I want us to make a road case workstation for streaming, sound and lighting crews. One person rolls it in, opens it without tools and starts work. Afterwards it shuts and goes back on the truck. Plan on 150 a year at a works cost of about €2,500, without the customer's gear.

All the gear stays mounted for travel. That means two 12U stacks of 19-inch gear to EIA-310, up to 450 mm deep and 70 kg together. Two 4U stacks of shallow panels, up to 100 mm deep and 15 kg together, must be within reach while working. There are two 24-inch screens, up to 560 x 340 x 60 mm each and 12 kg the pair, with VESA 100 mounts, and a keyboard of 450 x 150 x 35 mm with a mouse beside it. Two small computers, 130 wide, 200 high and 400 deep, are shut away but easy to reach. Leads must run between all of these without crossing the work surface. Put that surface 750 to 950 mm up, good for 40 kg. The screens' centres should be 1250 to 1550 mm up, leaning back 10 to 25 degrees. In use the keyboard must come clear of the work surface, with 150 N of forearms resting in front of it.

Shut, it has to stay within 1500 wide, 950 deep and 1300 high, wheels included, to get through doors and into lifts. Empty, keep it under 125 kg. It gets knocked about on trucks and loading docks, so the gear needs cushioning. People will lift it over kerbs, and it must stand still in use. Protective front and rear covers are a separate job, but the body must be ready to hold them.

---

**Stacking 12U under a desk**

The racks set the size. One 24U column is 1067 mm of panel, and on 165 mm of wheels and floor it reaches 1232, which leaves no height for a desk. So the two 12U bays stand side by side. Each bay is 495.1 wide, and with a 25 mm divider and two 9 mm walls the frame is 1033 wide. Inside a 1259 mm shell that leaves 20 mm of cushioning on each side, a 25 mm partition and 161 mm for the computers, in two lockers one above the other.

The heights add up from the ground. Casters, caster board, packer and floor come to 165. The rack with 12 mm of foam below and above takes 579, the deck under the keyboard 12, the keyboard's slot 80 and the desk 12. The desk top is at 848, inside the asked range.

The 4U bays stand on the desk at the rear, facing the user. They are only 145 deep, which suits shallow panels.

**Where the screens go**

The screens travel face down in a lid and swing up with it. A lid over the whole 580 mm depth, hinged at the rear, would reach 170 mm behind the body when leaning back 17 degrees. That invites tipping. I step the shell instead: a fixed roof covers the upper racks, and a 414 mm lid is hinged to its front edge. Open, the lid's top edge lies at 535 mm from the front, still over the body. The screens' centres are about 1410 up.

Gas springs are the obvious way to hold the lid. Shut, it needs about 43 N m: 118 N of screens at 212 mm and some 88 N of lid at 207 mm. Beside the hinge a strut's lever is only 12 mm when shut, so it would need 3.6 kN. Further forward it needs less, but its force must still be matched to the user's screens. Ratchet stays beside the hinge need no balancing. They catch from 57 degrees up. The first tooth is the worst: 118 N × 0.178 m + 88 N × 0.13 m is about 32 N m, over a 62 mm lever 520 N on one stay alone, against its 1.5 kN rating. The end of the stay's travel stops the lid at 107 degrees. The price is that the user lowers the lid by hand, with about 105 N at its edge near the end. Let slip, it would come down on someone's fingers, so a damper on each side must slow its fall; their size and their place beside the screens are to be worked out.

Each screen hangs on a 12 mm plate with the VESA pattern at two heights. Its screen hides the plate, so the plate's screws go in from outside the lid, while two pins carry the weight.

**A keyboard that pulls out under a loaded desk**

The keyboard lies in a well, 1000 x 242 mm, behind a padded wrist rest on a tray. The tray travels 350 mm. A keyboard at the front of the well then has its rear edge 62 mm ahead of the desk.

Forearms of 150 N on the pad act 292 mm ahead of the fixed slides: 44 N m, plus about 11 for the tray. Sooner or later someone pushes up from a stool with 500 N, which makes 157 N m. I take a slide pair's rating at half travel. A 45 kg pair gives 77 N m and a 110 kg pair 189, so I choose the heavy 53 mm slides. They lock when right out. They want 19.1 to 19.9 mm of side room, and plywood varies more than that, so the cleats and the tray's side rails are faced to 23 and 17 mm, which leaves 19.5. For transport a small turn button holds the tray in.

The desk spans 1213 mm between the cleats. A thicker board would take headroom over the whole tray. A 60 x 20 x 2 steel tube behind the stowed pad takes it over only 60 mm of depth and leaves 43 for the keyboard. If it carries 400 N alone at its middle, it sags 400 × 1213³ / (48 × 210,000 × 19,900), or 3.6 mm. The pad has 7 mm. An 18 mm plywood rail carries the desk behind the tray. Behind that rail is a trough for leads, with slots from racks and lockers below and two notches in the desk's rear edge that lead up beside the upper rack.

**A shell that takes knocks**

The shell is 9 mm laminated birch plywood with aluminium edges. A frameless 18 mm box would add about 16 kg (2.55 m² × 9 mm × 680 kg/m³) and leave its edges bare. A pressed-on closure profile runs round every opening. Those on the body have a groove. Where the lid meets the body its profiles have a tongue, which takes sideways load. The lid's front edge is grooved like the body, so the covers can use the same tongue. Two latches hold the lid and eight more wait for the covers.

Both rack frames stand on foam strips, with rubber mounts at their sides. Rack screws go into tapped steel strips in the aluminium rails.

The casters sit on 18 mm boards that reach out past the body, with kingpins 17 mm outside it in front and 117 behind. Plates wholly under the floor would bring them at least 59 and 159 mm further in, and the open lid needs that base. A rear wheel turned right out stands 157 mm outside the shell. With the caster's rated 150 kg on it, the ear carries 1470 N × 157 mm, or 231 N m: over some 200 mm of its width about 21 MPa, where birch plywood bears some 35. The bolts 125 mm inside the edge then take about 1.85 kN, so there are two of them at each caster. A 6 mm packer lifts the shell, so that a cover's edge clears the boards' ears by 4.5 mm, and corner rivets like the body's by 0.6.

**What 150 a year and €2,500 allow**

The cost aim rules out moulds. At some €3,000 a mould adds €20 a case in the first year, so the red tray catch and door keepers are printed in PETG. Plywood parts are routed, with round inside corners, and most inner ones are painted black with their glue faces masked. Closures, rails and angles are sawn from 6063 lengths, drilled in jigs and anodised. The desk tube and rail strips come from stock steel. Latches, handles, hinges, stays, slides, casters and corner braces are bought.

**Putting it together**

The floor takes its T-nuts and the left side. Next come the finished lower rack, partition, locker back, shelf and deck, then cleats, slides, desk rail and tube. The desk goes in with the upper rack already on it. Roof and right side close the shell, and angles, braces and rivets tie it. Casters, doors, tray and lid follow. The strips must be in the rails before a rack's top goes on.

**Check against the brief**

- 12U bays: met as drawn, with 534 mm clear between the edge trims for 533.4, and 539 between front and rear rails for 450-deep gear. The 0.6 mm to spare in height hangs on the depth of the rebates, so the first frames are to be gauged.
- 4U bays: met for size as drawn, with 178.5 clear for 177.8, to be gauged in the same way, and 124 between rails for 100. Their front rails lie about 760 mm behind the front of the drawn-out tray, so reach over it is to be tried. An arm grips only some 700 mm from the shoulder, so whoever doesn't lean over will miss them. On a stool, pushing the tray in brings the shoulder no nearer, as the knees meet the lower racks. Will the buyer accept that the user stands up for these panels and pushes the tray in, which leaves about 435 mm from the desk's edge? That reach is to be tried too.
- EIA-310: met. Fixing centres 465.1, opening 450.7.
- Screens: met for size and place. Two take 1180 of the 1214 mm between the stays, and 60 of the 84 mm below their plates. VESA 100, centres about 1410 up, leaning back about 17 degrees, one stay enough for 12 kg.
- Keyboard: met for size and reach. The slides have margin at 150 N; their screws in plywood are to be tested.
- Computers: met for size and access, behind two front doors that open by hand. About 149 wide and 223 high is free below the door latch, and 506 deep.
- Leads: routes are there; to be tried with real plugs.
- Work surface: 848 up, met. 40 kg is met over the tube; at the front edge it is to be tested.
- Size shut: met without covers. 1289 wide, or about 1340 with the casters turned out, 934 deep and 1177 high.
- Empty mass: estimated at 104 kg; to be weighed.
- Rack loads of 70 and 15 kg, the racks' cushioning, and standing still on four braked casters: to be tested.
- Other gear on the road: missed. The screens are screwed hard to the lid, and the computers, keyboard and mouse lie loose. The screen plates need rubber mounts, the lockers foam and straps, and the keyboard's well a strap.
- Lifting: met only in part. There are four handles, but full, the case is about 200 kg plus the computers, which is over 50 kg for each of four people. A ramp or emptier racks are the better way over a kerb. As the gear travels mounted, a ramp that bears the full case must come with it; its cost and stowage are to be worked out.
- No tools: met, as latches, stays, slide locks and tray catch all work by hand. One person: missed until dampers slow the lid's fall; rolling the full case, and lowering the lid against that 105 N, are to be tried.
- Covers: eight latches and grooved edges are ready.
- Cost: not costed. Stock lengths, routed sheet, printed small parts and bought fittings serve it, but parts and hours must be priced against the €2,500 before release.

Some weak spots are still open. With screens and upper racks full and the lower racks empty, I estimate that 250 N at the top of the open lid lifts the front wheels, so the lower racks are loaded first. That can be forgotten, and with the rear casters as close in as the front ones 170 N would do it. So they stand 100 mm further out, which adds about 80 N (130 kg × 9.81 × 100 mm / 1600 mm) and leaves 16 mm of the 950 allowed. The 250 N is still to be checked by a pull on the first case, and a label on the lid must give the loading order. The longer ears are to be tested, also for how far they bend up towards a rear cover's corner rivets. The covers brace the shell on the road and carry the shut lid's front edge; without the front cover that edge is no seat. The label must therefore also forbid sitting there and travelling without covers. The joints have no gasket; the buyer is to be asked whether the case must stand in the rain.

The model below still lacks the dampers, the label, and the mounts, foam and straps for screens, computers and keyboard. They must be put in before it is released; the ramp can follow, but no later than the first delivery.

design.py (build123d, millimetres) builds the pieces and their assembly, and ends with product, the parts list, where each made piece names the folder of its shop programs. Its other words: bodies: what moves as one, the first standing still; joins: how the copies of a body hold; joints: a tree, each at 0 in the pose drawn; stops: copies that meet at the end of a range; loops: pins that close a linkage; rolls: how it runs on the floor; order: each copy with the way it comes from, and how far; show: about six seconds of the product at work; along: threaded on before the wire is fixed; carries: the load of its use; yearly: how many are made in a year; spec: the ratings, loads, sizes and flows of such a product. Part 1 of 3:

FILE: design.py
"""Flight case workstation: a desk on casters with four racks, a tray, two doors and a monitor lid."""
from math import atan2, cos, degrees, hypot, radians, sin, tan

from build123d import *


# ---- Sizes ----
PLY, BOARD, PLANK, THICK = 9, 12, 18, 25  # birch plywood; the shell panels are 9 over their laminate
SKIN = 1.5  # wall of the profiles, sheet of the fittings
CORNER = 5  # the router's inside corners
HOUSING, HOUSING_PLAY = 3, 0.2  # depth of housings and rebates, and their play
EASE = 2  # rounded edges
RIVET_HOLE, SCREW_HOLE, PILOT, PILOT_DEPTH, SINK = 4.2, 4, 2.5, 36, 7.2
M4_HOLE, M6_HOLE, M6_SINK, M8_HOLE, M8_SINK, WASHER = 4.5, 6.6, 13.5, 9, 18, 1.6
M6_NUT, M8_NUT = (6, 19, 7.5, 11), (8, 22, 10, 9)  # T-nuts: thread, flange, barrel, length

# Shell
WIDTH, DEPTH, TOP = 1280, 580, 1171
STEP_Y, STEP_Z = 415, 1046
CASTER_H, PACKER = 132, 6  # the packer lifts the shell, so that a cover with its corners and rivets clears the ears
EAR_TOP = CASTER_H + PLANK
UNDER = EAR_TOP + PACKER
BASE, FLOOR = UNDER - SKIN, UNDER + PLY
OUTER = WIDTH / 2 - SKIN
INNER = OUTER - PLY
HALF = PLY / 2 + SKIN  # half the thickness of a closure profile
LEG, GROOVE, TONGUE, LINE = 26, 4.5, 3.5, 17  # closure profile, and its rivet line
SEAT = GROOVE + SKIN
TOE, LEAD_IN = 0.25, (0.5, 2)  # the closure's legs lean in, and spring over panels up to 9.5 thick
ANGLE, ANGLE_LINE, ANGLE_PITCH = 30, 20, 125
BRACE_LEG, BRACE_W, BRACE_INSET, BRACE_RIVET, BRACE_LINE = 48, 40, 3, 40, 35
END_RIVET, STEP_RIVET, NOSE_RIVET = 45, 20, 26
LINER_Y, LINER_T = 350, 10
WALL_SCREW_PITCH, CLEAT_SCREW_PITCH = 210, 480
PARTITION_SCREW_PITCH, DESK_SCREW_PITCH, PAD_SCREW_PITCH = 200, 80, 300

LOW_LATCH, HIGH_LATCH = 361, 956
GAP, FLANGE_W, TAB = 86, 118, 9  # cut-out for a dish, its flange, and from the cut-out to its rivets
LATCH_L, STRIKE_L, RIM, DISH = 110, 66, 16, 12
RIM_LINE, LATCH_SIDE, LATCH_PITCH = 7, 62, 40
HANDLE_LINE, HANDLE_PITCH = (80, 52), 36
HOOK_PIVOT, HOOK_SWING = (72, -6), 20
HANDLE_Y, HANDLE_Z = (135, DEPTH - 135), 534
HANDLE, HANDLE_CUT, HANDLE_DISH, BAIL_PIVOT = (178, 122), (141, 85), 15, (36.3, -4)

# Lid
LID_OPEN, LID_GAP = 107, 1
LID_L, LID_H = STEP_Y - LID_GAP, TOP - STEP_Z
KNUCKLE, LEAF, LEAF_LINE = 3, 25, 17.5
LID_AXIS = (0, STEP_Y - LID_GAP / 2, TOP + KNUCKLE)
LID_HINGE_L, LID_HINGE_PITCH = 1160, 112
STAY_FOOT, STAY_HEAD = (385, 984), (LID_L - LINE, TOP - 57)
STAY_L, STAY_BAR, STAY_PIN = 122, 150, 116
PAWL_Y, PAWL_L, PAWL_SWING, TEETH, TOOTH = 102, 16, 20, 6, 10
PIVOT_HOLE, PIVOT_BARREL, PIVOT_FLANGE = 10, 8, 25  # the stays turn on flanged studs
PLATE, PLATE_X, PLATE_Y, PLATE_BOLTS, PLATE_HOLE = (300, 186), 310, 202, (256, 150), 70
VESA, VESA_STEP = 100, 12  # VESA MIS-D 100 x 100, M4, at two heights
PLATE_PINS, PIN, PIN_L, CABLE_WAY = [(-95, -60), (95, -60)], 8, 26, 40  # plate and screen hang on two pins while they are screwed on

# Racks, 19 inch to EIA-310
RACK_CENTRES, SLOT, RAIL_FLANGE, RAIL_LINE, RAIL_WALL = 465.1, 15, 35, 27, 2
BAY = RACK_CENTRES + 2 * SLOT
RAIL_SLOT, RAIL_DEPTH = 7, 15  # room for M6 x 16 rack screws
STRIP, STRIP_PLAY, RACK_THREAD = (10, 5), 0.4, 6  # a tapped strip lies in each rail's channel
UNIT, UNIT_PITCH = 44.45, 15.875  # 1U and its three holes
RACK_W = 2 * BAY + THICK + 2 * PLY
TRIM = 12
SETBACK = TRIM - SKIN
FOAM, BED_FOAM, FOAM_W = 20, 12, 30  # foam strips and rubber mounts carry the frames
MOUNT_STUD, MOUNT_SOCKET, MOUNT_SINK = 18, 8, 2  # the mounts' threads, and their screws' seats in the partition
LOW_H, LOW_Y, LOW_Z = 537, 10, FLOOR + BED_FOAM  # 12U
LOW_X, LOW_D = -INNER + FOAM + RACK_W / 2, DEPTH - 2 * LOW_Y
LOW_RAIL_PITCH, LOW_ANGLE_PITCH, LOW_MOUNTS, UP_RAIL_PITCH, UP_MOUNT_PITCH = 230, 145, (430, 400), 104, 88
WINDOW, WINDOW_Z = (228, 104), (165, 415)
DECK_Z, DESK_Z = LOW_Z + LOW_H + 2 * PLY + BED_FOAM, 836
DESK_TOP = DESK_Z + BOARD
DESK_BAR, DESK_BAR_WALL, DESK_BAR_R, DESK_BAR_Y = (60, 20), 2, 4, 162  # a steel tube carries the desk behind the wrist pad
DESK_RAIL_Y, SLOT_H = 412, DESK_Z - DECK_Z - BOARD  # a rail carries it behind the tray
CABLE_SLOT, CABLE_Y, LOCKER_SLOT = (150, 50), 485, (80, 50)  # from the racks and lockers into the trough behind that rail
DESK_NOTCH, DESK_NOTCH_X = (38, 68), 585  # from the trough up beside the legs
BLOCK_W, BLOCK_H = 75, 64
UP_Y, UP_D, UP_Z = 425, 145, DESK_TOP + BLOCK_H + PLY + FOAM
UP_H = TOP - SKIN - PLY - FOAM - 2 * PLY - UP_Z  # 4U
LEG_X, LEG_H = RACK_W / 2 + FOAM, TOP - 2 * HALF - DESK_TOP

# Compartments
PARTITION_X = LOW_X + RACK_W / 2 + FOAM
DOOR_AXIS = (PARTITION_X + THICK + KNUCKLE, LEG)
DOOR_W, DOOR_H, DOOR_GAP, DOOR_OPEN = 149, 279, 2, 90
SHELF_Z = 450
BACK_Y, BACK_SCREW_PITCH, VENT, VENT_PITCH = 529, (100, 215), (100, 14), 40  # the lockers' back
LOCKER_X = (PARTITION_X + THICK + INNER) / 2
CEILINGS = (SHELF_Z, DECK_Z)
DOOR_HINGE_L, DOOR_HINGE_PITCH = 270, 75
SLAM, SLAM_X, SLAM_DROP, SLAM_D, STRAP_THREAD = (56, 32), 97, 37, 30, 11
BOLT_THROW, BOLT_BITE, BOLT_PLAY = 12, 10, 1
KEEPER_X, KEEPER_W, KEEPER_H, KEEPER_T, KEEPER_FOOT, KEEPER_SCREWS = 602, 22, 46, 7, 16, (15, 29)
KEEPER_LEAD = 4  # the bolt swings in wide of the keeper's edge and meets this chamfer
BOLT_BACK = -PLY - KEEPER_T - BOLT_PLAY
BOLT_NOSE = BOLT_BACK - 1 - BOLT_BITE  # a 45 degree lead-in over the whole bite
CUP_DEPTH, CUP_PEG = 15, 21.5  # the sliding finger cup draws the bolt by a peg

# Tray
CLEAT_T, RUNNER_T = THICK - 2, PLANK - 1  # faced to thickness, so that the slides' room doesn't vary with the sheet
SLIDE_H, SLIDE_T, SLIDE_WEB, SLIDE_INSET = 53, 19.5, 2, 6  # 53 mm ball slides want 19.1 to 19.9 of side room
SLIDE_Z = DECK_Z + BOARD + SLIDE_H / 2
SLIDE_L, SLIDE_TRAVEL, SLIDE_PILOT, TRAY_D = 500, 350, 3, 370
SLIDE_HOLES, RUNNER_HOLES = (-215, -175, 0, 215), (-215, -100, 15)  # from the slide's middle
LOCK_L, LOCK_Z, LOCK_SWING = 70, 12, 3  # the lever that locks a slide when it is right out
LOCK_TIP = SLIDE_TRAVEL - SLIDE_L / 2 - 0.5
LOCK_PIVOT = (LOCK_TIP - LOCK_L, LOCK_Z)
TRAY_W, TRAY_H, TRAY_TOP = 2 * (INNER - CLEAT_T - SLIDE_T), 48, 809
WELL_W, WELL_Y, RIB_H, FLOOR_SCREW_PITCH = 1000, 110, 24, 330  # the keyboard lies in a well, with 43 of headroom
TRAY_HOME, TRAY_OUT = LEG + 2, 157
TRAY_Y = TRAY_HOME - TRAY_OUT
RELIEF_X, RELIEF_W, RELIEF_H = 394, 130, 20
PAD, PAD_Y, PAD_FOAM, PAD_R, PAD_EDGE, COVER = (1056, 66), 64, 10, 14, 8, 1
QUILT, SEAMS, SEAM, SEAM_ANGLE = 44, 23, 1.5, 120
CATCH_X, CATCH_Z, CATCH_L, CATCH_W, CATCH_T, CATCH_LEAN = 12.5, 789, 41, 18, 16, 6
FIN_T, FIN_H = 4, 9  # the catch's fin for the finger
CATCH_BORE, CATCH_WASHER = 5, 1  # a wave spring, pressed to this height, keeps the catch as set

# Caster boards
CASTER_X, CASTER_Y, CASTER_HOLES, CASTER_PLATE = 560, -17, (80, 60), 3
WHEEL, TRAIL, PEDAL_PIVOT, PEDAL_SWING = 100, 40, (-62, 104), 9
EAR_Y, EAR_X, EAR_SHOULDER, WAIST_Y, BOARD_BACK = -94, (530, 578), -27, -9, 145
EAR_OUT = (0, 100)  # the rear casters stand further out, against tipping with the lid open
BOARD_BOLTS, BOARD_WASHER = ((590, 125), (500, 125), (185, 70)), 4

# ---- Places ----
RIGHT, LEFT, BACK, FRONT, UP, DOWN = (1, 0, 0), (-1, 0, 0), (0, 1, 0), (0, -1, 0), (0, 0, 1), (0, 0, -1)
SIDES = (-1, 1)
ENDS = ((0, 1), (DEPTH, -1))  # front and rear opening, and the way into the case
LID_ENDS = ((0, 1), (LID_L, -1))
ABOVE, BELOW = (Align.CENTER, Align.CENTER, Align.MIN), (Align.CENTER, Align.CENTER, Align.MAX)
FLIP = Rot(180, 0, 0)


def frame(origin, z, y=None):
    """The place whose z and y axes point as given."""
    return Plane(origin, Vector(y or (BACK if z[2] else UP)).cross(Vector(z)), z).location


def on_wall(s, y, z, lift=0, way=UP):
    return frame((s * (OUTER + lift), y, z), (s, 0, 0), way)


def upright(s, y, z, d):
    return frame((s * (WIDTH / 2 - HALF), y, z), UP, (0, d, 0))


def level(s, y, d, t):
    return frame((s * (WIDTH / 2 - HALF), y, STEP_Z), (0, d, 0), (0, 0, t))


def across(y, d, t):
    return frame((t * d * WIDTH / 2, y, TOP - HALF if t > 0 else BASE + HALF), (-t * d, 0, 0), (0, d, 0))


def corner(s, y, d, t):
    """On a top (t = 1) or bottom edge of the shell, x and y along its two faces."""
    return frame((s * WIDTH / 2, y, TOP if t > 0 else BASE), (0, d, 0), (0, 0, -t) if s * d * t < 0 else (-s, 0, 0))


def both_legs(corners, line, lift, stations):
    return [at * leg for at in corners for z in stations
            for leg in (frame((line, -lift, z), FRONT), frame((-lift, line, z), LEFT))]


def pattern(places, points):
    return [at * Pos(*p) for at in places for p in points]


def behind(places, depth):
    return [at * Pos(0, 0, -depth) * FLIP for at in places]


def row(count, pitch, middle=0):
    return [middle + (i - (count - 1) / 2) * pitch for i in range(count)]


def rectangle(w, h):
    return [(i * w / 2, j * h / 2) for i in SIDES for j in SIDES]


WALL_AT = {s: frame((s * (OUTER - PLY / 2) - PLY / 2, 0, 0), RIGHT) for s in SIDES}
FLOOR_AT, ROOF_AT = Pos(0, 0, UNDER), Pos(0, 0, TOP - SKIN - PLY)
FOOT_AT = {h: [upright(h * d, y, BASE, d) for y, d in ENDS] for h in SIDES}
POST_AT = [upright(s, y, LOW_LATCH + GAP / 2, d) for s in SIDES for y, d in ENDS]
NOSE_AT = [upright(s, 0, HIGH_LATCH + GAP / 2, 1) for s in SIDES]
HEAD_AT = {s: upright(s, DEPTH, HIGH_LATCH + GAP / 2, -1) for s in SIDES}
RISER_AT = {s: upright(s, STEP_Y, STEP_Z, 1) for s in SIDES}
STEP_FRONT_AT = [level(s, 0, 1, -1) for s in SIDES]
STEP_REAR_AT = [level(s, (LID_L + GAP) / 2, 1, -1) for s in SIDES]
CROSS_AT = [*[across(y, d, -1) for y, d in ENDS], across(DEPTH, -1, 1)]
ROOF_FRONT_AT = across(STEP_Y, 1, 1)
BASE_ANGLE_AT = [corner(s, LEG, 1, -1) for s in SIDES]
ROOF_ANGLE_AT = [corner(s, STEP_Y + LEG, 1, 1) for s in SIDES]
BRACE_AT = [corner(s, y, d, t) for t, ends in ((-1, ENDS), (1, ((STEP_Y, 1), ENDS[1]))) for s in SIDES for y, d in ends]
LID_LATCH_AT = [on_wall(s, LID_L / 2, STEP_Z, way=DOWN) for s in SIDES]
LATCH_AT = [at for s, lid in zip(SIDES, LID_LATCH_AT)
            for at in (lid, *[on_wall(s, y, z, way=(0, d, 0)) for y, d in ENDS for z in (LOW_LATCH, HIGH_LATCH)])]
HANDLE_AT = [on_wall(s, y, HANDLE_Z) for s in SIDES for y in HANDLE_Y]

TAB_X = GAP / 2 + TAB
TAB_HOLES = [(s * TAB_X, LINE, 2 * SKIN) for s in SIDES]
LATCH_HOLES = [*[(s * TAB_X, LATCH_SIDE, SKIN) for s in SIDES], *[(x, LATCH_L - RIM_LINE, SKIN) for x in row(3, LATCH_PITCH)]]
STRIKE_HOLES = [(s * LATCH_PITCH, STRIKE_L - RIM_LINE, SKIN) for s in SIDES]
HANDLE_HOLES = [(x, y, SKIN) for y, xs in ((HANDLE_LINE[1], row(5, HANDLE_PITCH)), (0, row(2, 2 * HANDLE_LINE[0])),
                                           (-HANDLE_LINE[1], row(3, 2 * HANDLE_PITCH))) for x in xs]
FLANGE_RIVETS = [*pattern(LATCH_AT, LATCH_HOLES), *pattern(HANDLE_AT, HANDLE_HOLES),
                 *both_legs(BASE_ANGLE_AT, ANGLE_LINE, 0, row(3, ANGLE_PITCH, DEPTH / 2 - LEG))]
EDGE_RIVETS = [*[on_wall(s, y, z, SKIN) for s in SIDES for y, z in (
    (LINE, STEP_Z - NOSE_RIVET), (END_RIVET, STEP_Z - LINE), (STEP_Y - STEP_RIVET, STEP_Z - LINE), (STEP_Y + LINE, STEP_Z + STEP_RIVET))],
    *both_legs(BRACE_AT, ANGLE_LINE, SKIN, [BRACE_LINE])]
TAB_RIVETS = [*pattern(LATCH_AT, TAB_HOLES), *both_legs(BRACE_AT, BRACE_RIVET, SKIN, [LINE])]
LID_LEAF_AT = {d: frame(LID_AXIS, (d, 0, 0), UP) for d in SIDES}
LID_LEAF_HOLES = row(11, LID_HINGE_PITCH)
ROOF_HINGE_RIVETS, LID_HINGE_RIVETS = (
    [LID_LEAF_AT[d] * frame((LEAF_LINE, SKIN - KNUCKLE, z), BACK) for z in LID_LEAF_HOLES] for d in (1, -1))

# The lid's places are those of the shut lid; LID swings them open.
LID = Pos(LID_AXIS) * Rot(-LID_OPEN, 0, 0) * Pos(LID_AXIS).inverse()
CHEEK_FRONT_AT = {s: upright(s, 0, STEP_Z, 1) for s in SIDES}
CHEEK_REAR_AT = {s: upright(s, LID_L, STEP_Z, -1) for s in SIDES}
CHEEK_EDGE_AT = [level(s, y, d, 1) for s in SIDES for y, d in LID_ENDS]
LID_FRONT_AT, LID_REAR_AT = (across(y, d, 1) for y, d in LID_ENDS)
LID_ANGLE_AT = [corner(s, LEG, 1, 1) for s in SIDES]
LID_BRACE_AT = [corner(s, y, d, 1) for s in SIDES for y, d in LID_ENDS]
STRIKE_AT = [on_wall(s, LID_L / 2, STEP_Z) for s in SIDES]
LID_FLANGE_RIVETS = [*pattern(STRIKE_AT, STRIKE_HOLES),
                     *both_legs(LID_ANGLE_AT, ANGLE_LINE, 0, row(3, ANGLE_PITCH, LID_L / 2 - LEG))]
LID_EDGE_RIVETS = [*[on_wall(s, y + d * END_RIVET, STEP_Z + LINE, SKIN) for s in SIDES for y, d in LID_ENDS],
                   *both_legs(LID_BRACE_AT, ANGLE_LINE, SKIN, [BRACE_LINE])]
LID_TAB_RIVETS = [*pattern(STRIKE_AT, TAB_HOLES), *both_legs(LID_BRACE_AT, BRACE_RIVET, SKIN, [LINE])]
LID_RIVETS = LID_FLANGE_RIVETS + LID_EDGE_RIVETS + LID_TAB_RIVETS + LID_HINGE_RIVETS
SPACER_AT = [frame((s * PLATE_X, PLATE_Y, TOP - SKIN - PLY), DOWN) for s in SIDES]
PLATE_AT = pattern(SPACER_AT, [(0, 0, PLANK)])
PLATE_NUTS = pattern(PLATE_AT, [(*p, BOARD) for p in rectangle(*PLATE_BOLTS)])
PLATE_SCREWS = behind(PLATE_NUTS, BOARD + PLANK + PLY)  # a screen covers its plate, so the screws go in from outside
PIN_AT = pattern(SPACER_AT, PLATE_PINS)

STAY_TOP = (LID * Pos(0, *STAY_HEAD)).position
STAY_WAY = STAY_TOP - Vector(0, *STAY_FOOT)
STAY_STROKE = STAY_WAY.length - hypot(STAY_HEAD[0] - STAY_FOOT[0], STAY_HEAD[1] - STAY_FOOT[1])
STAY_AT = [frame((s * INNER, *STAY_FOOT), (-s, 0, 0), STAY_WAY) for s in SIDES]
STAY_HEAD_AT = pattern(STAY_AT, [(0, STAY_WAY.length, SKIN)])
STAY_RIVETS = pattern(STAY_AT, [(0, STAY_PIN, 13.5)])
PAWL_AT = pattern(STAY_AT, [(0, PAWL_Y, 11.9)])
STAY_WASHERS = behind(STAY_AT, PLY)
STAY_FOOT_SCREWS = pattern(STAY_WASHERS, [(0, 0, WASHER)])
STAY_HEAD_SCREWS = [on_wall(s, *STAY_HEAD, SKIN) for s in SIDES]


class Rack:
    """The places in a twin rack frame, from the middle of its lower front edge."""

    def __init__(self, at, depth, height, bed, rivet_z, rivet_y, mounts):
        self.depth, self.height = depth, height
        x, top, ends = RACK_W / 2 - PLY, PLY + height, ((0, 1), (depth, -1))
        self.decks = [at * Pos(0, depth / 2, 0), at * Pos(0, depth / 2, top + PLY) * FLIP]
        self.walls = [at * frame((wx, depth / 2, PLY + height / 2), RIGHT) for wx in (-x - PLY, x)]
        self.divider = at * frame((-THICK / 2, depth / 2, PLY + height / 2), RIGHT)
        self.rails = [at * frame((fx, y + d * SETBACK, PLY if way * d > 0 else top), (0, 0, way * d), (0, d, 0))
                      for y, d in ends for fx, way in ((-x, 1), (-THICK / 2, -1), (THICK / 2, 1), (x, -1))]
        self.long_trims = [at * frame((t * d * x, y - d * SKIN, PLY + height / 2 + t * (height / 2 - SKIN)), (-t * d, 0, 0), (0, d, 0))
                           for y, d in ends for t in SIDES]
        self.side_trims = [at * frame((s * (x - SKIN), y - d * SKIN, PLY if s * d > 0 else top), (0, 0, s * d), (0, d, 0))
                           for y, d in ends for s in SIDES]
        lines = [(y + d * (SETBACK + RAIL_LINE), PLY + height / 2 + z) for y, d in ends for z in rivet_z]
        self.wall_rivets = [at * frame((s * (x - RAIL_WALL), *p), (-s, 0, 0)) for s in SIDES for p in lines]
        self.divider_rivets = [at * frame((THICK / 2 + RAIL_WALL, *p), RIGHT) for p in lines]
        self.mounts = [at * frame((s * (RACK_W / 2 + FOAM), depth / 2 + y, PLY + height / 2 + z), (s, 0, 0))
                       for s in SIDES for y, z in mounts]
        self.angles = [at * frame((s * (RACK_W / 2 + SKIN), FOAM_W, PLY + height / 2 + t * (height / 2 + PLY + SKIN)), BACK,
                                  (0, 0, -t) if s != t else (-s, 0, 0)) for t in SIDES for s in SIDES]
        self.angle_rivets = both_legs(self.angles, ANGLE_LINE, 0, [depth / 2 - FOAM_W + y for y in rivet_y])
        self.beds = [at * Pos(0, y + d * FOAM_W / 2, z) for z in (-bed, top + PLY) for y, d in ends]
        self.cushions = [at * Pos(s * (RACK_W + FOAM) / 2, y + d * FOAM_W / 2, -bed) for s in SIDES for y, d in ends]


LOW = Rack(Pos(LOW_X, LOW_Y, LOW_Z), LOW_D, LOW_H, BED_FOAM, row(3, LOW_RAIL_PITCH), row(3, LOW_ANGLE_PITCH), rectangle(*LOW_MOUNTS))
UPPER = Rack(Pos(0, UP_Y, UP_Z), UP_D, UP_H, FOAM, row(2, UP_RAIL_PITCH), [0], [(0, z) for z in row(2, UP_MOUNT_PITCH)])
LOW_WASHERS, UP_WASHERS = (behind(rack.mounts, FOAM + PLY) for rack in (LOW, UPPER))
LOW_NUTS, UP_NUTS = (pattern(washers, [(0, 0, WASHER)]) for washers in (LOW_WASHERS, UP_WASHERS))
WALL_MOUNT_SCREWS = pattern(LOW.mounts[:4], [(0, 0, PLY)])

PARTITION_MOUNT_SCREWS = pattern(LOW.mounts[4:], [(0, 0, THICK - MOUNT_SINK)])
LEG_WASHERS = pattern(UPPER.mounts, [(0, 0, BOARD)])
LEG_MOUNT_SCREWS = pattern(LEG_WASHERS, [(0, 0, WASHER)])
UP_MID = UP_Y + UP_D / 2
LEG_AT = [frame((s * (LEG_X + BOARD), UP_MID, DESK_TOP), (-s, 0, 0)) for s in SIDES]
BLOCK_AT = Pos(0, UP_MID, DESK_TOP)

DECK_AT, DESK_AT = Pos(0, DEPTH / 2, DECK_Z), Pos(0, DEPTH / 2, DESK_Z)
DESK_BAR_AT, DESK_RAIL_AT = Pos(0, DESK_BAR_Y, DESK_Z - DESK_BAR[1] / 2), frame((0, DESK_RAIL_Y + PLANK, DECK_Z + BOARD), FRONT)
BAY_X = row(2, BAY + THICK)
PARTITION_AT = frame((PARTITION_X, DEPTH / 2, FLOOR), RIGHT)
SHELF_AT, BACK_AT = Pos(0, 0, SHELF_Z), frame((0, BACK_Y + BOARD, 0), FRONT)
CLEAT_AT = [frame((s * INNER, DEPTH / 2, DECK_Z + BOARD), (-s, 0, 0)) for s in SIDES]

WALL_SCREWS = [*[on_wall(s, y, z + BOARD / 2) for s in SIDES for y in row(3, WALL_SCREW_PITCH, DEPTH / 2) for z in (DECK_Z, DESK_Z)],
               *[on_wall(1, y, SHELF_Z + BOARD / 2) for y in row(3, WALL_SCREW_PITCH, DEPTH / 2)]]
BACK_SCREWS = [on_wall(1, BACK_Y + BOARD / 2, z) for z in row(3, BACK_SCREW_PITCH[1], (FLOOR + DECK_Z) / 2)]
CLEAT_SCREWS = [on_wall(s, y, SLIDE_Z) for s in SIDES for y in row(2, CLEAT_SCREW_PITCH, DEPTH / 2)]
PARTITION_SCREWS = [frame((x, y, z), way) for z, way in ((UNDER, DOWN), (DECK_Z + BOARD, UP)) for x, y in (
    *[(PARTITION_X + THICK / 2, y) for y in row(3, PARTITION_SCREW_PITCH, DEPTH / 2)],
    *[(x, BACK_Y + BOARD / 2) for x in row(2, BACK_SCREW_PITCH[0], LOCKER_X)])]
DESK_SCREWS = [frame((x, UP_MID + y, DESK_Z), DOWN)
               for x in (-LEG_X - BOARD / 2, 0, LEG_X + BOARD / 2) for y in row(2, DESK_SCREW_PITCH)]

# A door's places are about its hinge, with the door shut.
HINGE_AT = [Pos(*DOOR_AXIS, z - 1 - DOOR_H / 2) for z in CEILINGS]
DOOR_SWUNG = [at * Rot(0, 0, -DOOR_OPEN) for at in HINGE_AT]
DOOR_AT = frame((DOOR_GAP + DOOR_W / 2, -KNUCKLE, 0), FRONT)
SLAM_AT = frame((SLAM_X, -KNUCKLE - PLY, DOOR_H / 2 + 1 - SLAM_DROP), FRONT)
FIXED_LEAF_AT = [at * frame((0, 0, 0), DOWN, RIGHT) for at in HINGE_AT]
DOOR_LEAF_HOLES = row(4, DOOR_HINGE_PITCH)
LEAF_FIXINGS = [frame((LEAF_LINE, SKIN - KNUCKLE, z), BACK) for z in DOOR_LEAF_HOLES]
HINGE_SCREWS = [at * p for at in FIXED_LEAF_AT for p in LEAF_FIXINGS]
DOOR_RIVETS = [at * p for at in DOOR_SWUNG for p in LEAF_FIXINGS]
STRAP_SCREWS = behind([at * SLAM_AT for at in DOOR_SWUNG], SLAM_D + 1 + SKIN)
KEEPER_AT = [Pos(KEEPER_X, DOOR_AXIS[1] - KNUCKLE, z) for z in CEILINGS]
KEEPER_FIXINGS = [at * frame((KEEPER_W / 2, y, -KEEPER_FOOT), DOWN) for at in KEEPER_AT for y in KEEPER_SCREWS]

TRAY_AT = Pos(0, TRAY_Y, TRAY_TOP - BOARD)
LIP_AT = frame((0, TRAY_Y + PLANK, TRAY_TOP), FRONT)
RUNNER_L, RUNNER_H = TRAY_D - PLANK, TRAY_H - BOARD + HOUSING
RUNNER_X, WELL_Z, RIB_Y = TRAY_W / 2 - RUNNER_T, TRAY_TOP - BOARD - RIB_H, (WELL_Y - PLANK / 2, TRAY_D - PLANK / 2)
RUNNER_AT = [frame((s * RUNNER_X, TRAY_Y + PLANK + RUNNER_L / 2, TRAY_TOP - TRAY_H), (s, 0, 0)) for s in SIDES]
RIB_AT = [frame((0, TRAY_Y + y + PLANK / 2, WELL_Z), FRONT) for y in RIB_Y]
RIB_SCREWS = [frame((s * TRAY_W / 2, TRAY_Y + y, WELL_Z + RIB_H / 2), (s, 0, 0)) for s in SIDES for y in RIB_Y]
WELL_AT = Pos(0, TRAY_Y, WELL_Z - PLY)
WELL_SCREWS = [WELL_AT * frame((x, y, 0), DOWN) for y in RIB_Y for x in row(4, FLOOR_SCREW_PITCH)]
PAD_AT = Pos(0, TRAY_Y + PAD_Y, TRAY_TOP)
PAD_SCREWS = [frame((x, TRAY_Y + PAD_Y, TRAY_TOP - BOARD), DOWN) for x in row(4, PAD_SCREW_PITCH)]
SLIDE_AT = {out: [frame((s * (INNER - CLEAT_T), TRAY_HOME + SLIDE_INSET + SLIDE_L / 2 - out, SLIDE_Z), (-s, 0, 0), BACK) for s in SIDES]
            for out in (0, TRAY_OUT)}
SLIDE_SCREWS = pattern(SLIDE_AT[0], [(0, y, SLIDE_WEB) for y in SLIDE_HOLES])
RUNNER_SCREWS = behind(pattern(SLIDE_AT[TRAY_OUT], [(0, y, SLIDE_T) for y in RUNNER_HOLES]), SLIDE_WEB)
CATCH_AT = frame((-INNER + CATCH_X, LEG, CATCH_Z), FRONT) * Rot(0, 0, -CATCH_LEAN)
CATCH_SCREW = CATCH_AT * Pos(0, 0, CATCH_T - CATCH_BORE + CATCH_WASHER)

BOARD_AT = [Pos(0, y, CASTER_H) * Rot(0, 0, 90 - 90 * d) for y, d in ENDS]  # the rear board's ears and casters
FORK_AT = [at * Pos(s * CASTER_X, CASTER_Y - out, -CASTER_H) for at, out in zip(BOARD_AT, EAR_OUT) for s in SIDES]
CASTER_AT = [at * Rot(0, 0, -45 * s) for at, s in zip(FORK_AT, 2 * SIDES)]
WHEEL_AT = [at * frame((0, -TRAIL, WHEEL / 2), RIGHT) for at in FORK_AT]
CASTER_POINTS = pattern(CASTER_AT, [(*p, EAR_TOP) for p in rectangle(*CASTER_HOLES)])
EAR_SCREWS = [p for p in CASTER_POINTS if not 0 < p.position.Y < DEPTH]
INNER_POINTS = [p for p in CASTER_POINTS if 0 < p.position.Y < DEPTH]
BOARD_POINTS = pattern(BOARD_AT, [(s * x, y, PLANK) for s in SIDES for x, y in BOARD_BOLTS])
EAR_NUTS = behind(EAR_SCREWS, PLANK + CASTER_PLATE)
BOARD_WASHERS = behind(BOARD_POINTS, PLANK)
BASE_BOLTS = behind(INNER_POINTS, PLANK + CASTER_PLATE) + pattern(BOARD_WASHERS, [(0, 0, BOARD_WASHER)])
FLOOR_NUTS = pattern(INNER_POINTS + BOARD_POINTS, [(0, 0, PACKER + PLY)])
PACKER_AT = pattern(BOARD_AT, [(0, 0, PLANK)])


# ---- Features that several pieces share ----
def drill(at, d, fasteners, depth=2 * HALF + SKIN, sink=0):
    """Holes for these fasteners, each to this depth under its head, in the piece that lies at 'at'."""
    with Locations(*[at.inverse() * p for p in fasteners]):
        Cylinder(d / 2, depth, align=BELOW, mode=Mode.SUBTRACT)
        if sink:
            Cone(0, sink / 2, sink / 2, align=BELOW, mode=Mode.SUBTRACT)


def block(x, y, z, mode=Mode.ADD):
    """A box between these limits; a single number spans both ways."""
    x, y, z = (sorted(v) if isinstance(v, tuple) else (-v, v) for v in (x, y, z))
    with Locations((x[0], y[0], z[0])):
        Box(x[1] - x[0], y[1] - y[0], z[1] - z[0], align=Align.MIN, mode=mode)


def slab(w, h, r, z, y=0, mode=Mode.ADD):
    """A rounded rectangle between two heights."""
    with BuildSketch(Plane.XY.offset(z[0]), mode=Mode.PRIVATE) as plan:
        with Locations((0, y)):
            RectangleRounded(w, h, r)
    extrude(plan.sketch, z[1] - z[0], mode=mode)


def windows(size, places, r=2 * CORNER):
    """Rounded openings right through a panel."""
    with BuildSketch(mode=Mode.PRIVATE) as plan:
        with Locations(*places):
            RectangleRounded(*size, r)
    extrude(plan.sketch, THICK, mode=Mode.SUBTRACT)


def top_edges(piece):
    return piece.faces().sort_by(Axis.Z)[-1].edges()


def seat_t_nuts(at, nuts, size):
    _, flange, barrel, _ = size
    drill(at, barrel, nuts)
    drill(at, flange + 0.5, nuts, SKIN)


# ---- Aluminium profiles ----
def mirrored(half):
    return half + [(-x, y) for x, y in reversed(half)]


RIBS = [(HALF - dx, y + dy) for y in (7, 11, 22) for dx, dy in ((0, -0.9), (0.2, 0), (0, 0.9))]
CHANNEL = [(HALF, 0), *RIBS, (HALF, LEG), (PLY / 2 + LEAD_IN[0], LEG), (PLY / 2, LEG - LEAD_IN[1])]
GROOVED = mirrored([(PLY / 2, GROOVE), (PLY / 2, 0), *CHANNEL, (PLY / 2 + TOE, SEAT)])
TONGUED = mirrored([(3, -TONGUE), (3.8, 0), *CHANNEL, (PLY / 2 + TOE, SKIN), (2.6, SKIN), (1.8, SKIN - TONGUE)])
ROOM_X, ROOM_Y = (STRIP[0] + STRIP_PLAY) / 2, RAIL_WALL + STRIP[1] + STRIP_PLAY
RAIL_INSIDE = [(RAIL_SLOT / 2, 0), (RAIL_SLOT / 2, RAIL_WALL), (ROOM_X, RAIL_WALL),
               (ROOM_X, ROOM_Y), (RAIL_SLOT / 2, ROOM_Y), (RAIL_SLOT / 2, RAIL_DEPTH)]
RAIL_OUTSIDE = [(x + RAIL_WALL, y + RAIL_WALL) for x, y in RAIL_INSIDE[3:]]
RAIL = [(0, 0), *[(SLOT - x, y) for x, y in mirrored(RAIL_INSIDE)], (SLOT + ROOM_X + RAIL_WALL, 0),
        *[(SLOT + x, y) for x, y in mirrored(RAIL_OUTSIDE)], (SLOT - ROOM_X - RAIL_WALL, RAIL_WALL),
        (RAIL_WALL, RAIL_WALL), (RAIL_WALL, RAIL_FLANGE), (0, RAIL_FLANGE)]


def angle_section(leg):
    return [(0, 0), (leg, 0), (leg, SKIN), (SKIN, SKIN), (SKIN, leg), (0, leg)]


def profile(section, length, at=None, rivets=(), start=(0, 0), end=(0, 0), inset=HALF, pivots=()):
    """A sawn length. An end (1, 0) is mitred long on its +x side, an end (0, 1) short on its +y side."""
    with BuildPart() as bar:
        with BuildSketch(Plane.XY.offset(-ANGLE)):
            Polygon(*section, align=None)
        extrude(amount=length + 2 * ANGLE, dir=UP)
        split(bisect_by=Plane((0, 0, inset * abs(start[0])), z_dir=(start[0], -start[1], 1)))
        split(bisect_by=Plane((0, 0, length - inset * abs(end[0])), z_dir=(end[0], -end[1], -1)))
        if rivets:
            drill(at, RIVET_HOLE, rivets)
        if pivots:
            drill(at, PIVOT_HOLE, pivots)
    return bar.part


def foot_closure(hand):
    return profile(GROOVED, LOW_LATCH - GAP / 2 - BASE, FOOT_AT[hand][0], TAB_RIVETS, start=(hand, 0))


def head_closure(s):
    return profile(GROOVED, TOP - HIGH_LATCH - GAP / 2, HEAD_AT[s], TAB_RIVETS, end=(-s, 0))


def riser_closure(s):
    return profile(GROOVED, LID_H, RISER_AT[s], TAB_RIVETS + EDGE_RIVETS, (0, -1), (s, 0))


def cheek_front_closure(s):
    return profile(GROOVED, LID_H, CHEEK_FRONT_AT[s], LID_TAB_RIVETS, (0, 1), (s, 0))


def cheek_rear_closure(s):
    return profile(TONGUED, LID_H, CHEEK_REAR_AT[s], LID_TAB_RIVETS, (0, 1), (-s, 0), pivots=STAY_HEAD_SCREWS)


def make_left_foot_closure(): return foot_closure(-1)
def make_right_foot_closure(): return foot_closure(1)
def make_left_head_closure(): return head_closure(-1)
def make_right_head_closure(): return head_closure(1)
def make_left_riser_closure(): return riser_closure(-1)
def make_right_riser_closure(): return riser_closure(1)
def make_left_cheek_front_closure(): return cheek_front_closure(-1)
def make_right_cheek_front_closure(): return cheek_front_closure(1)
def make_left_cheek_rear_closure(): return cheek_rear_closure(-1)
def make_right_cheek_rear_closure(): return cheek_rear_closure(1)


def make_post_closure():
    return profile(GROOVED, HIGH_LATCH - LOW_LATCH - GAP, POST_AT[0], TAB_RIVETS)


def make_nose_closure():
    return profile(GROOVED, STEP_Z - HIGH_LATCH - GAP / 2, NOSE_AT[0], TAB_RIVETS + EDGE_RIVETS, end=(0, 1))


def make_step_front_closure():
    return profile(GROOVED, (LID_L - GAP) / 2, STEP_FRONT_AT[0], TAB_RIVETS + EDGE_RIVETS, (0, 1))


def make_step_rear_closure():
    return profile(GROOVED, STEP_Y - (LID_L + GAP) / 2, STEP_REAR_AT[0], TAB_RIVETS + EDGE_RIVETS, end=(0, -1))


def make_cheek_edge_closure():
    return profile(TONGUED, (LID_L - GAP) / 2, CHEEK_EDGE_AT[0], LID_TAB_RIVETS + LID_EDGE_RIVETS, (0, 1))


def make_cross_closure():
    return profile(GROOVED, WIDTH, CROSS_AT[0], TAB_RIVETS, (1, 0), (1, 0))


def make_roof_hinge_closure():
    return profile(GROOVED, WIDTH, ROOF_FRONT_AT, TAB_RIVETS + ROOF_HINGE_RIVETS, (1, 0), (1, 0))


def make_lid_hinge_closure():
    return profile(TONGUED, WIDTH, LID_REAR_AT, LID_TAB_RIVETS + LID_HINGE_RIVETS, (1, 0), (1, 0))


def make_base_angle():
    return profile(angle_section(ANGLE), DEPTH - 2 * LEG, BASE_ANGLE_AT[0], FLANGE_RIVETS + EDGE_RIVETS)


def make_roof_angle():
    return profile(angle_section(ANGLE), DEPTH - STEP_Y - 2 * LEG, ROOF_ANGLE_AT[0], EDGE_RIVETS)


def make_lid_angle():
    return profile(angle_section(ANGLE), LID_L - 2 * LEG, LID_ANGLE_AT[0], LID_FLANGE_RIVETS + LID_EDGE_RIVETS)


def make_lower_rack_angle():
    return profile(angle_section(ANGLE), LOW_D - 2 * FOAM_W, LOW.angles[0], LOW.angle_rivets)


def make_upper_rack_angle():
    return profile(angle_section(ANGLE), UP_D - 2 * FOAM_W, UPPER.angles[0], UPPER.angle_rivets)


def rack_rail(rack):
    return profile(RAIL, rack.height, rack.rails[0], rack.wall_rivets)


def strip_holes(rack):
    return [frame((SLOT, RAIL_WALL, z), FRONT)
            for middle in row(int(rack.height / UNIT), UNIT, rack.height / 2) for z in row(3, UNIT_PITCH, middle)]


def rail_strip(rack):
    """The thread for the rack screws: M6 at the holes of EIA-310."""
    with BuildPart() as strip:
        block(tuple(row(2, STRIP[0], SLOT)), (RAIL_WALL, RAIL_WALL + STRIP[1]), (0, rack.height))
        drill(Pos(), RACK_THREAD, strip_holes(rack))
    return strip.part


def make_lower_rail(): return rack_rail(LOW)
def make_upper_rail(): return rack_rail(UPPER)
def make_lower_rail_strip(): return rail_strip(LOW)
def make_upper_rail_strip(): return rail_strip(UPPER)


def trim(length):
    return profile(angle_section(TRIM), length, start=(1, 0), end=(1, 0), inset=SKIN)


def make_long_trim(): return trim(RACK_W - 2 * PLY)
def make_lower_side_trim(): return trim(LOW_H)
def make_upper_side_trim(): return trim(UP_H)

# ---- Shell ----
def side_wall(s):
    at = WALL_AT[s]
    with BuildPart() as wall:
        with BuildSketch():
            Polygon((SEAT, UNDER), (DEPTH - SEAT, UNDER), (DEPTH - SEAT, TOP - SKIN), (STEP_Y + SEAT, TOP - SKIN),
                    (STEP_Y + SEAT, STEP_Z - SEAT), (SEAT, STEP_Z - SEAT), align=None)
            with Locations((STEP_Y + SEAT, STEP_Z - SEAT)):  # corner relief under the closure
                Circle(8, mode=Mode.SUBTRACT)
            with Locations(*[(y, z) for y, _ in ENDS for z in (LOW_LATCH, HIGH_LATCH)]):
                RectangleRounded(2 * (LATCH_L - RIM), GAP, 8, mode=Mode.SUBTRACT)
            with Locations((LID_L / 2, STEP_Z)):
                RectangleRounded(GAP, 2 * (LATCH_L - RIM), 8, mode=Mode.SUBTRACT)
            with Locations(*[(y, HANDLE_Z) for y in HANDLE_Y]):
                RectangleRounded(*HANDLE_CUT, 10, mode=Mode.SUBTRACT)
        extrude(amount=PLY)
        drill(at, RIVET_HOLE, FLANGE_RIVETS + EDGE_RIVETS + TAB_RIVETS)
        drill(at, SCREW_HOLE, WALL_SCREWS + CLEAT_SCREWS + BACK_SCREWS)
        drill(at, M6_HOLE, WALL_MOUNT_SCREWS)
        drill(at, PIVOT_HOLE, STAY_FOOT_SCREWS)
    return wall.part


def make_left_wall(): return side_wall(-1)
def make_right_wall(): return side_wall(1)


def make_floor():
    with BuildPart() as floor:
        block(INNER, (SEAT, DEPTH - SEAT), (0, PLY))
        drill(FLOOR_AT, RIVET_HOLE, FLANGE_RIVETS + EDGE_RIVETS + TAB_RIVETS)
        drill(FLOOR_AT, SCREW_HOLE, PARTITION_SCREWS, sink=SINK)
        seat_t_nuts(FLOOR_AT, FLOOR_NUTS, M8_NUT)
    return floor.part


def make_roof():
    with BuildPart() as roof:
        block(INNER, (STEP_Y + SEAT, DEPTH - SEAT), (0, PLY))
        drill(ROOF_AT, RIVET_HOLE, EDGE_RIVETS + TAB_RIVETS + ROOF_HINGE_RIVETS)
    return roof.part


def make_liner():
    with BuildPart() as liner:
        block((LEG, LINER_Y), (DESK_TOP, STEP_Z - LEG), (0, LINER_T))
    return liner.part

def caster_board(end):
    at, x = BOARD_AT[end], WIDTH / 2
    tip, shoulder = EAR_Y - EAR_OUT[end], EAR_SHOULDER - EAR_OUT[end]
    with BuildPart() as board:
        with BuildSketch() as plan:
            with BuildLine():
                Polyline((EAR_X[0], tip), (EAR_X[1], tip), (x, shoulder), (x, BOARD_BACK),
                         (-x, BOARD_BACK), (-x, shoulder), (-EAR_X[1], tip), (-EAR_X[0], tip))
                ThreePointArc((-EAR_X[0], tip), (0, WAIST_Y), (EAR_X[0], tip))
            make_face()
            fillet(plan.vertices().filter_by(lambda v: v.Y < 0), 30)
        extrude(amount=PLANK)
        fillet(top_edges(board), EASE)
        drill(at, M8_HOLE, INNER_POINTS + BOARD_POINTS, PLANK)
        drill(at, M8_HOLE, EAR_SCREWS, PLANK, sink=M8_SINK)
    return board.part


def make_front_caster_board(): return caster_board(0)
def make_rear_caster_board(): return caster_board(1)


def make_caster_packer():
    """The shell stands on it: the closure, the angles and the braces lie in its seats."""
    x = WIDTH / 2
    with BuildPart() as packer:
        block(x, (0, BOARD_BACK), (0, PACKER))
        block(x, (0, LEG + 0.5), (PACKER - SKIN, PACKER), Mode.SUBTRACT)
        for s in SIDES:
            block((s * x, s * (x - ANGLE - 2)), (LEG, BOARD_BACK), (PACKER - SKIN, PACKER), Mode.SUBTRACT)
        windows((2 * (BRACE_LEG + 2), 2 * (BRACE_INSET + BRACE_W + 2)), [(s * x, 0) for s in SIDES], CORNER)
        drill(PACKER_AT[0], M8_HOLE, FLOOR_NUTS, PLY + PACKER)  # two of them stay empty at the rear
    return packer.part


# ---- Lid ----
def make_lid_panel():
    with BuildPart() as panel:
        block(INNER, (SEAT, LID_L - SKIN), (0, PLY))
        drill(ROOF_AT, RIVET_HOLE, LID_RIVETS)
        drill(ROOF_AT, M6_HOLE, PLATE_SCREWS, sink=M6_SINK)
    return panel.part


def make_cheek():
    with BuildPart() as cheek:
        block((SEAT, LID_L - SKIN), (STEP_Z + SKIN, TOP - SKIN), (0, PLY))
        with BuildSketch():
            with Locations((LID_L / 2, STEP_Z)):
                RectangleRounded(GAP, 2 * (STRIKE_L - RIM), 8)
        extrude(amount=PLY, mode=Mode.SUBTRACT)
        drill(WALL_AT[1], RIVET_HOLE, LID_RIVETS)
        drill(WALL_AT[1], PIVOT_HOLE, STAY_HEAD_SCREWS)
    return cheek.part


def make_monitor_plate():
    with BuildPart() as plate:
        with BuildSketch():
            RectangleRounded(*PLATE, 10)
            Circle(PLATE_HOLE / 2, mode=Mode.SUBTRACT)
        extrude(amount=BOARD)
        fillet(top_edges(plate), EASE)
        seat_t_nuts(PLATE_AT[0], PLATE_NUTS, M6_NUT)
        with Locations(*[p for i in (-1, 1, 3) for p in rectangle(VESA, VESA + i * VESA_STEP)]):
            Hole(M4_HOLE / 2)
        with Locations(*PLATE_PINS):
            Cylinder(PIN / 2 + 0.2, PIN_L - PLANK + 0.5, align=ABOVE, mode=Mode.SUBTRACT)
    return plate.part


def make_monitor_spacer():
    with BuildPart() as spacer:
        with BuildSketch():
            RectangleRounded(*PLATE, 10)
            Circle(PLATE_HOLE / 2, mode=Mode.SUBTRACT)
            Rectangle(CABLE_WAY, PLATE[1], align=(Align.CENTER, Align.MIN), mode=Mode.SUBTRACT)  # toward the hinge
            with Locations(*rectangle(VESA, VESA + VESA_STEP)):  # room for the screen's screws
                RectangleRounded(14, 2 * VESA_STEP + 14, CORNER, mode=Mode.SUBTRACT)
        extrude(amount=PLANK)
        with Locations(*rectangle(*PLATE_BOLTS)):
            Hole(M6_HOLE / 2)
        with Locations(*PLATE_PINS):
            Hole(PIN / 2 + 0.05)
    return spacer.part


# ---- Racks ----
def rack_deck(rack):
    with BuildPart() as deck:
        block(RACK_W / 2, rack.depth / 2, (0, PLY))
        for x in ((THICK + HOUSING_PLAY) / 2, *[(s * RACK_W / 2, s * (RACK_W / 2 - PLY)) for s in SIDES]):
            block(x, rack.depth / 2, (PLY - HOUSING, PLY), Mode.SUBTRACT)
        drill(rack.decks[0], RIVET_HOLE, rack.angle_rivets)
    return deck.part


def make_lower_rack_top():
    with BuildPart() as top:
        add(rack_deck(LOW))
        windows(CABLE_SLOT, [(x, DEPTH / 2 - CABLE_Y) for x in BAY_X])
    return top.part


def rack_upright(rack, at, depth, thickness):
    with BuildPart() as panel:
        with BuildSketch():
            Rectangle(depth, rack.height + 2 * HOUSING)
            if rack is LOW:
                with Locations(*[(0, z - PLY - LOW_H / 2) for z in WINDOW_Z]):
                    RectangleRounded(*WINDOW, CORNER, mode=Mode.SUBTRACT)
        extrude(amount=thickness)
        drill(at, RIVET_HOLE, rack.wall_rivets + rack.divider_rivets, THICK + 2 * RAIL_WALL)
        drill(at, RIVET_HOLE, rack.angle_rivets)
        drill(at, M6_HOLE, rack.mounts, FOAM + PLY)
    return panel.part


def foam_strip(w, h):
    with BuildPart() as strip:
        Box(w, FOAM_W, h, align=ABOVE)
    return strip.part


def make_lower_rack_deck(): return rack_deck(LOW)
def make_upper_rack_deck(): return rack_deck(UPPER)
def make_lower_rack_wall(): return rack_upright(LOW, LOW.walls[0], LOW_D, PLY)
def make_upper_rack_wall(): return rack_upright(UPPER, UPPER.walls[0], UP_D, PLY)
def make_lower_divider(): return rack_upright(LOW, LOW.divider, LOW_D - 2 * SETBACK, THICK)
def make_upper_divider(): return rack_upright(UPPER, UPPER.divider, UP_D - 2 * SETBACK, THICK)
def make_lower_bed_foam(): return foam_strip(RACK_W, BED_FOAM)
def make_upper_bed_foam(): return foam_strip(RACK_W, FOAM)
def make_lower_side_foam(): return foam_strip(FOAM, DECK_Z - FLOOR)
def make_upper_side_foam(): return foam_strip(FOAM, UP_H + 2 * (PLY + FOAM))


def make_rack_leg():
    with BuildPart() as leg:
        block(UP_D / 2, (0, LEG_H), (0, BOARD))
        block(UP_D / 2, (BLOCK_H, BLOCK_H + PLY + HOUSING_PLAY), (BOARD - HOUSING, BOARD), Mode.SUBTRACT)
        drill(LEG_AT[0], M6_HOLE, LEG_WASHERS)
        drill(LEG_AT[0], PILOT, DESK_SCREWS, PILOT_DEPTH)
    return leg.part


def make_rack_shelf():
    with BuildPart() as shelf:
        block(LEG_X + HOUSING, UP_D / 2, (0, PLY))
    return shelf.part


def make_centre_block():
    with BuildPart() as support:
        Box(BLOCK_W, UP_D, BLOCK_H, align=ABOVE)
        drill(BLOCK_AT, PILOT, DESK_SCREWS, PILOT_DEPTH)
    return support.part


# ---- Desk and compartments ----
def between_walls(inset):
    """The plan of a board that spans the case, notched round the closures."""
    with BuildSketch(mode=Mode.PRIVATE) as plan:
        Rectangle(2 * INNER, DEPTH - 2 * inset)
        with Locations(*rectangle(2 * INNER + 2 * CORNER, DEPTH)):
            RectangleRounded(2 * (CORNER + 2), 2 * (LEG + CORNER), CORNER, mode=Mode.SUBTRACT)
    return plan.sketch


def make_desk():
    with BuildPart() as desk:
        extrude(between_walls(0), BOARD)
        windows((DESK_NOTCH[0], 2 * DESK_NOTCH[1]), [(s * DESK_NOTCH_X, DEPTH / 2) for s in SIDES])
        fillet(top_edges(desk), EASE)
        drill(DESK_AT, SCREW_HOLE, DESK_SCREWS)
        drill(DESK_AT, PILOT, WALL_SCREWS, PILOT_DEPTH)
    return desk.part


def make_desk_bar():
    with BuildPart() as bar:
        with BuildSketch(Plane.YZ):
            RectangleRounded(*DESK_BAR, DESK_BAR_R)
            offset(amount=-DESK_BAR_WALL, mode=Mode.SUBTRACT)
        extrude(amount=INNER - 0.5, both=True)
    return bar.part


def make_desk_rail():
    with BuildPart() as rail:
        block(TRAY_W / 2 - 2, (-HOUSING, SLOT_H), (0, PLANK))
        windows((LOCKER_SLOT[0], 30), [(0, SLOT_H / 2)])  # for the keyboard's lead
    return rail.part


def make_tray_deck():
    with BuildPart() as deck:
        extrude(between_walls(LOW_Y), BOARD)
        windows(CABLE_SLOT, [(LOW_X + x, CABLE_Y - DEPTH / 2) for x in BAY_X])
        windows(LOCKER_SLOT, [(LOCKER_X, CABLE_Y - DEPTH / 2)])
        block(INNER, tuple(row(2, PLANK + HOUSING_PLAY, DESK_RAIL_Y + PLANK / 2 - DEPTH / 2)), (BOARD - HOUSING, BOARD), Mode.SUBTRACT)
        drill(DECK_AT, SCREW_HOLE, PARTITION_SCREWS, sink=SINK)
        drill(DECK_AT, PILOT, WALL_SCREWS, PILOT_DEPTH)
        drill(DECK_AT, PILOT, KEEPER_FIXINGS, KEEPER_FOOT + BOARD)
    return deck.part


def make_partition():
    back = BACK_Y - DEPTH / 2
    with BuildPart() as partition:
        block(DEPTH / 2 - LEG, (0, DECK_Z - FLOOR), (0, THICK))
        block((-DEPTH / 2, back), (SHELF_Z - FLOOR, SHELF_Z - FLOOR + BOARD + HOUSING_PLAY), (THICK - HOUSING, THICK), Mode.SUBTRACT)
        block((back, back + BOARD + HOUSING_PLAY), (0, DECK_Z), (THICK - 2 * HOUSING, THICK), Mode.SUBTRACT)
        drill(PARTITION_AT, M6_HOLE, PARTITION_MOUNT_SCREWS, THICK)
        drill(PARTITION_AT, 12, pattern(PARTITION_MOUNT_SCREWS, [(0, 0, MOUNT_SINK)]), MOUNT_SINK)
        drill(PARTITION_AT, PILOT, HINGE_SCREWS, 18)
        drill(PARTITION_AT, PILOT, PARTITION_SCREWS, PILOT_DEPTH)
    return partition.part


def make_shelf():
    with BuildPart() as shelf:
        block((PARTITION_X + THICK - HOUSING, INNER), (LEG, BACK_Y), (0, BOARD))
        windows(LOCKER_SLOT, [(LOCKER_X, CABLE_Y)])
        drill(SHELF_AT, PILOT, WALL_SCREWS, PILOT_DEPTH)
        drill(SHELF_AT, PILOT, KEEPER_FIXINGS, KEEPER_FOOT + BOARD)
    return shelf.part


def make_locker_back():
    """It shuts both lockers and braces the case sideways."""
    with BuildPart() as back:
        block((PARTITION_X + THICK - 2 * HOUSING, INNER), (FLOOR, DECK_Z), (0, BOARD))
        windows((4 * CORNER + 2, GAP + 4 * CORNER), [(INNER + CORNER, LOW_LATCH)], CORNER)  # room for the latch's dish
        windows(VENT, [(LOCKER_X, z) for top in CEILINGS for z in row(3, VENT_PITCH, top - DOOR_H / 2)], CORNER)
        drill(BACK_AT, PILOT, BACK_SCREWS + PARTITION_SCREWS, PILOT_DEPTH)
    return back.part


def make_door():
    with BuildPart() as door:
        with BuildSketch():
            Rectangle(DOOR_W, DOOR_H)
            with Locations(tuple((DOOR_AT.inverse() * SLAM_AT).position)[:2]):
                RectangleRounded(*SLAM, CORNER, mode=Mode.SUBTRACT)
        extrude(amount=PLY)
        fillet(top_edges(door), EASE)
        drill(DOOR_AT, RIVET_HOLE, LEAF_FIXINGS)
    return door.part


def make_keeper():
    with BuildPart() as keeper:
        with BuildSketch(Plane.YZ) as side:
            Polygon((0, 0), (0, -KEEPER_H), (KEEPER_T, -KEEPER_H), (KEEPER_T, -KEEPER_FOOT),
                    (KEEPER_SCREWS[1] + 8, -KEEPER_FOOT), (KEEPER_SCREWS[1] + 8, 0), align=None)
            fillet(side.vertices().filter_by(lambda v: (v.X, v.Y) == (KEEPER_T, -KEEPER_FOOT)), 4)
        extrude(amount=KEEPER_W, dir=RIGHT)
        chamfer(keeper.edges().filter_by(Axis.Z).sort_by_distance((0, 0, 0))[0], KEEPER_LEAD)
        drill(KEEPER_AT[0], SCREW_HOLE, KEEPER_FIXINGS, KEEPER_FOOT)
    return keeper.part
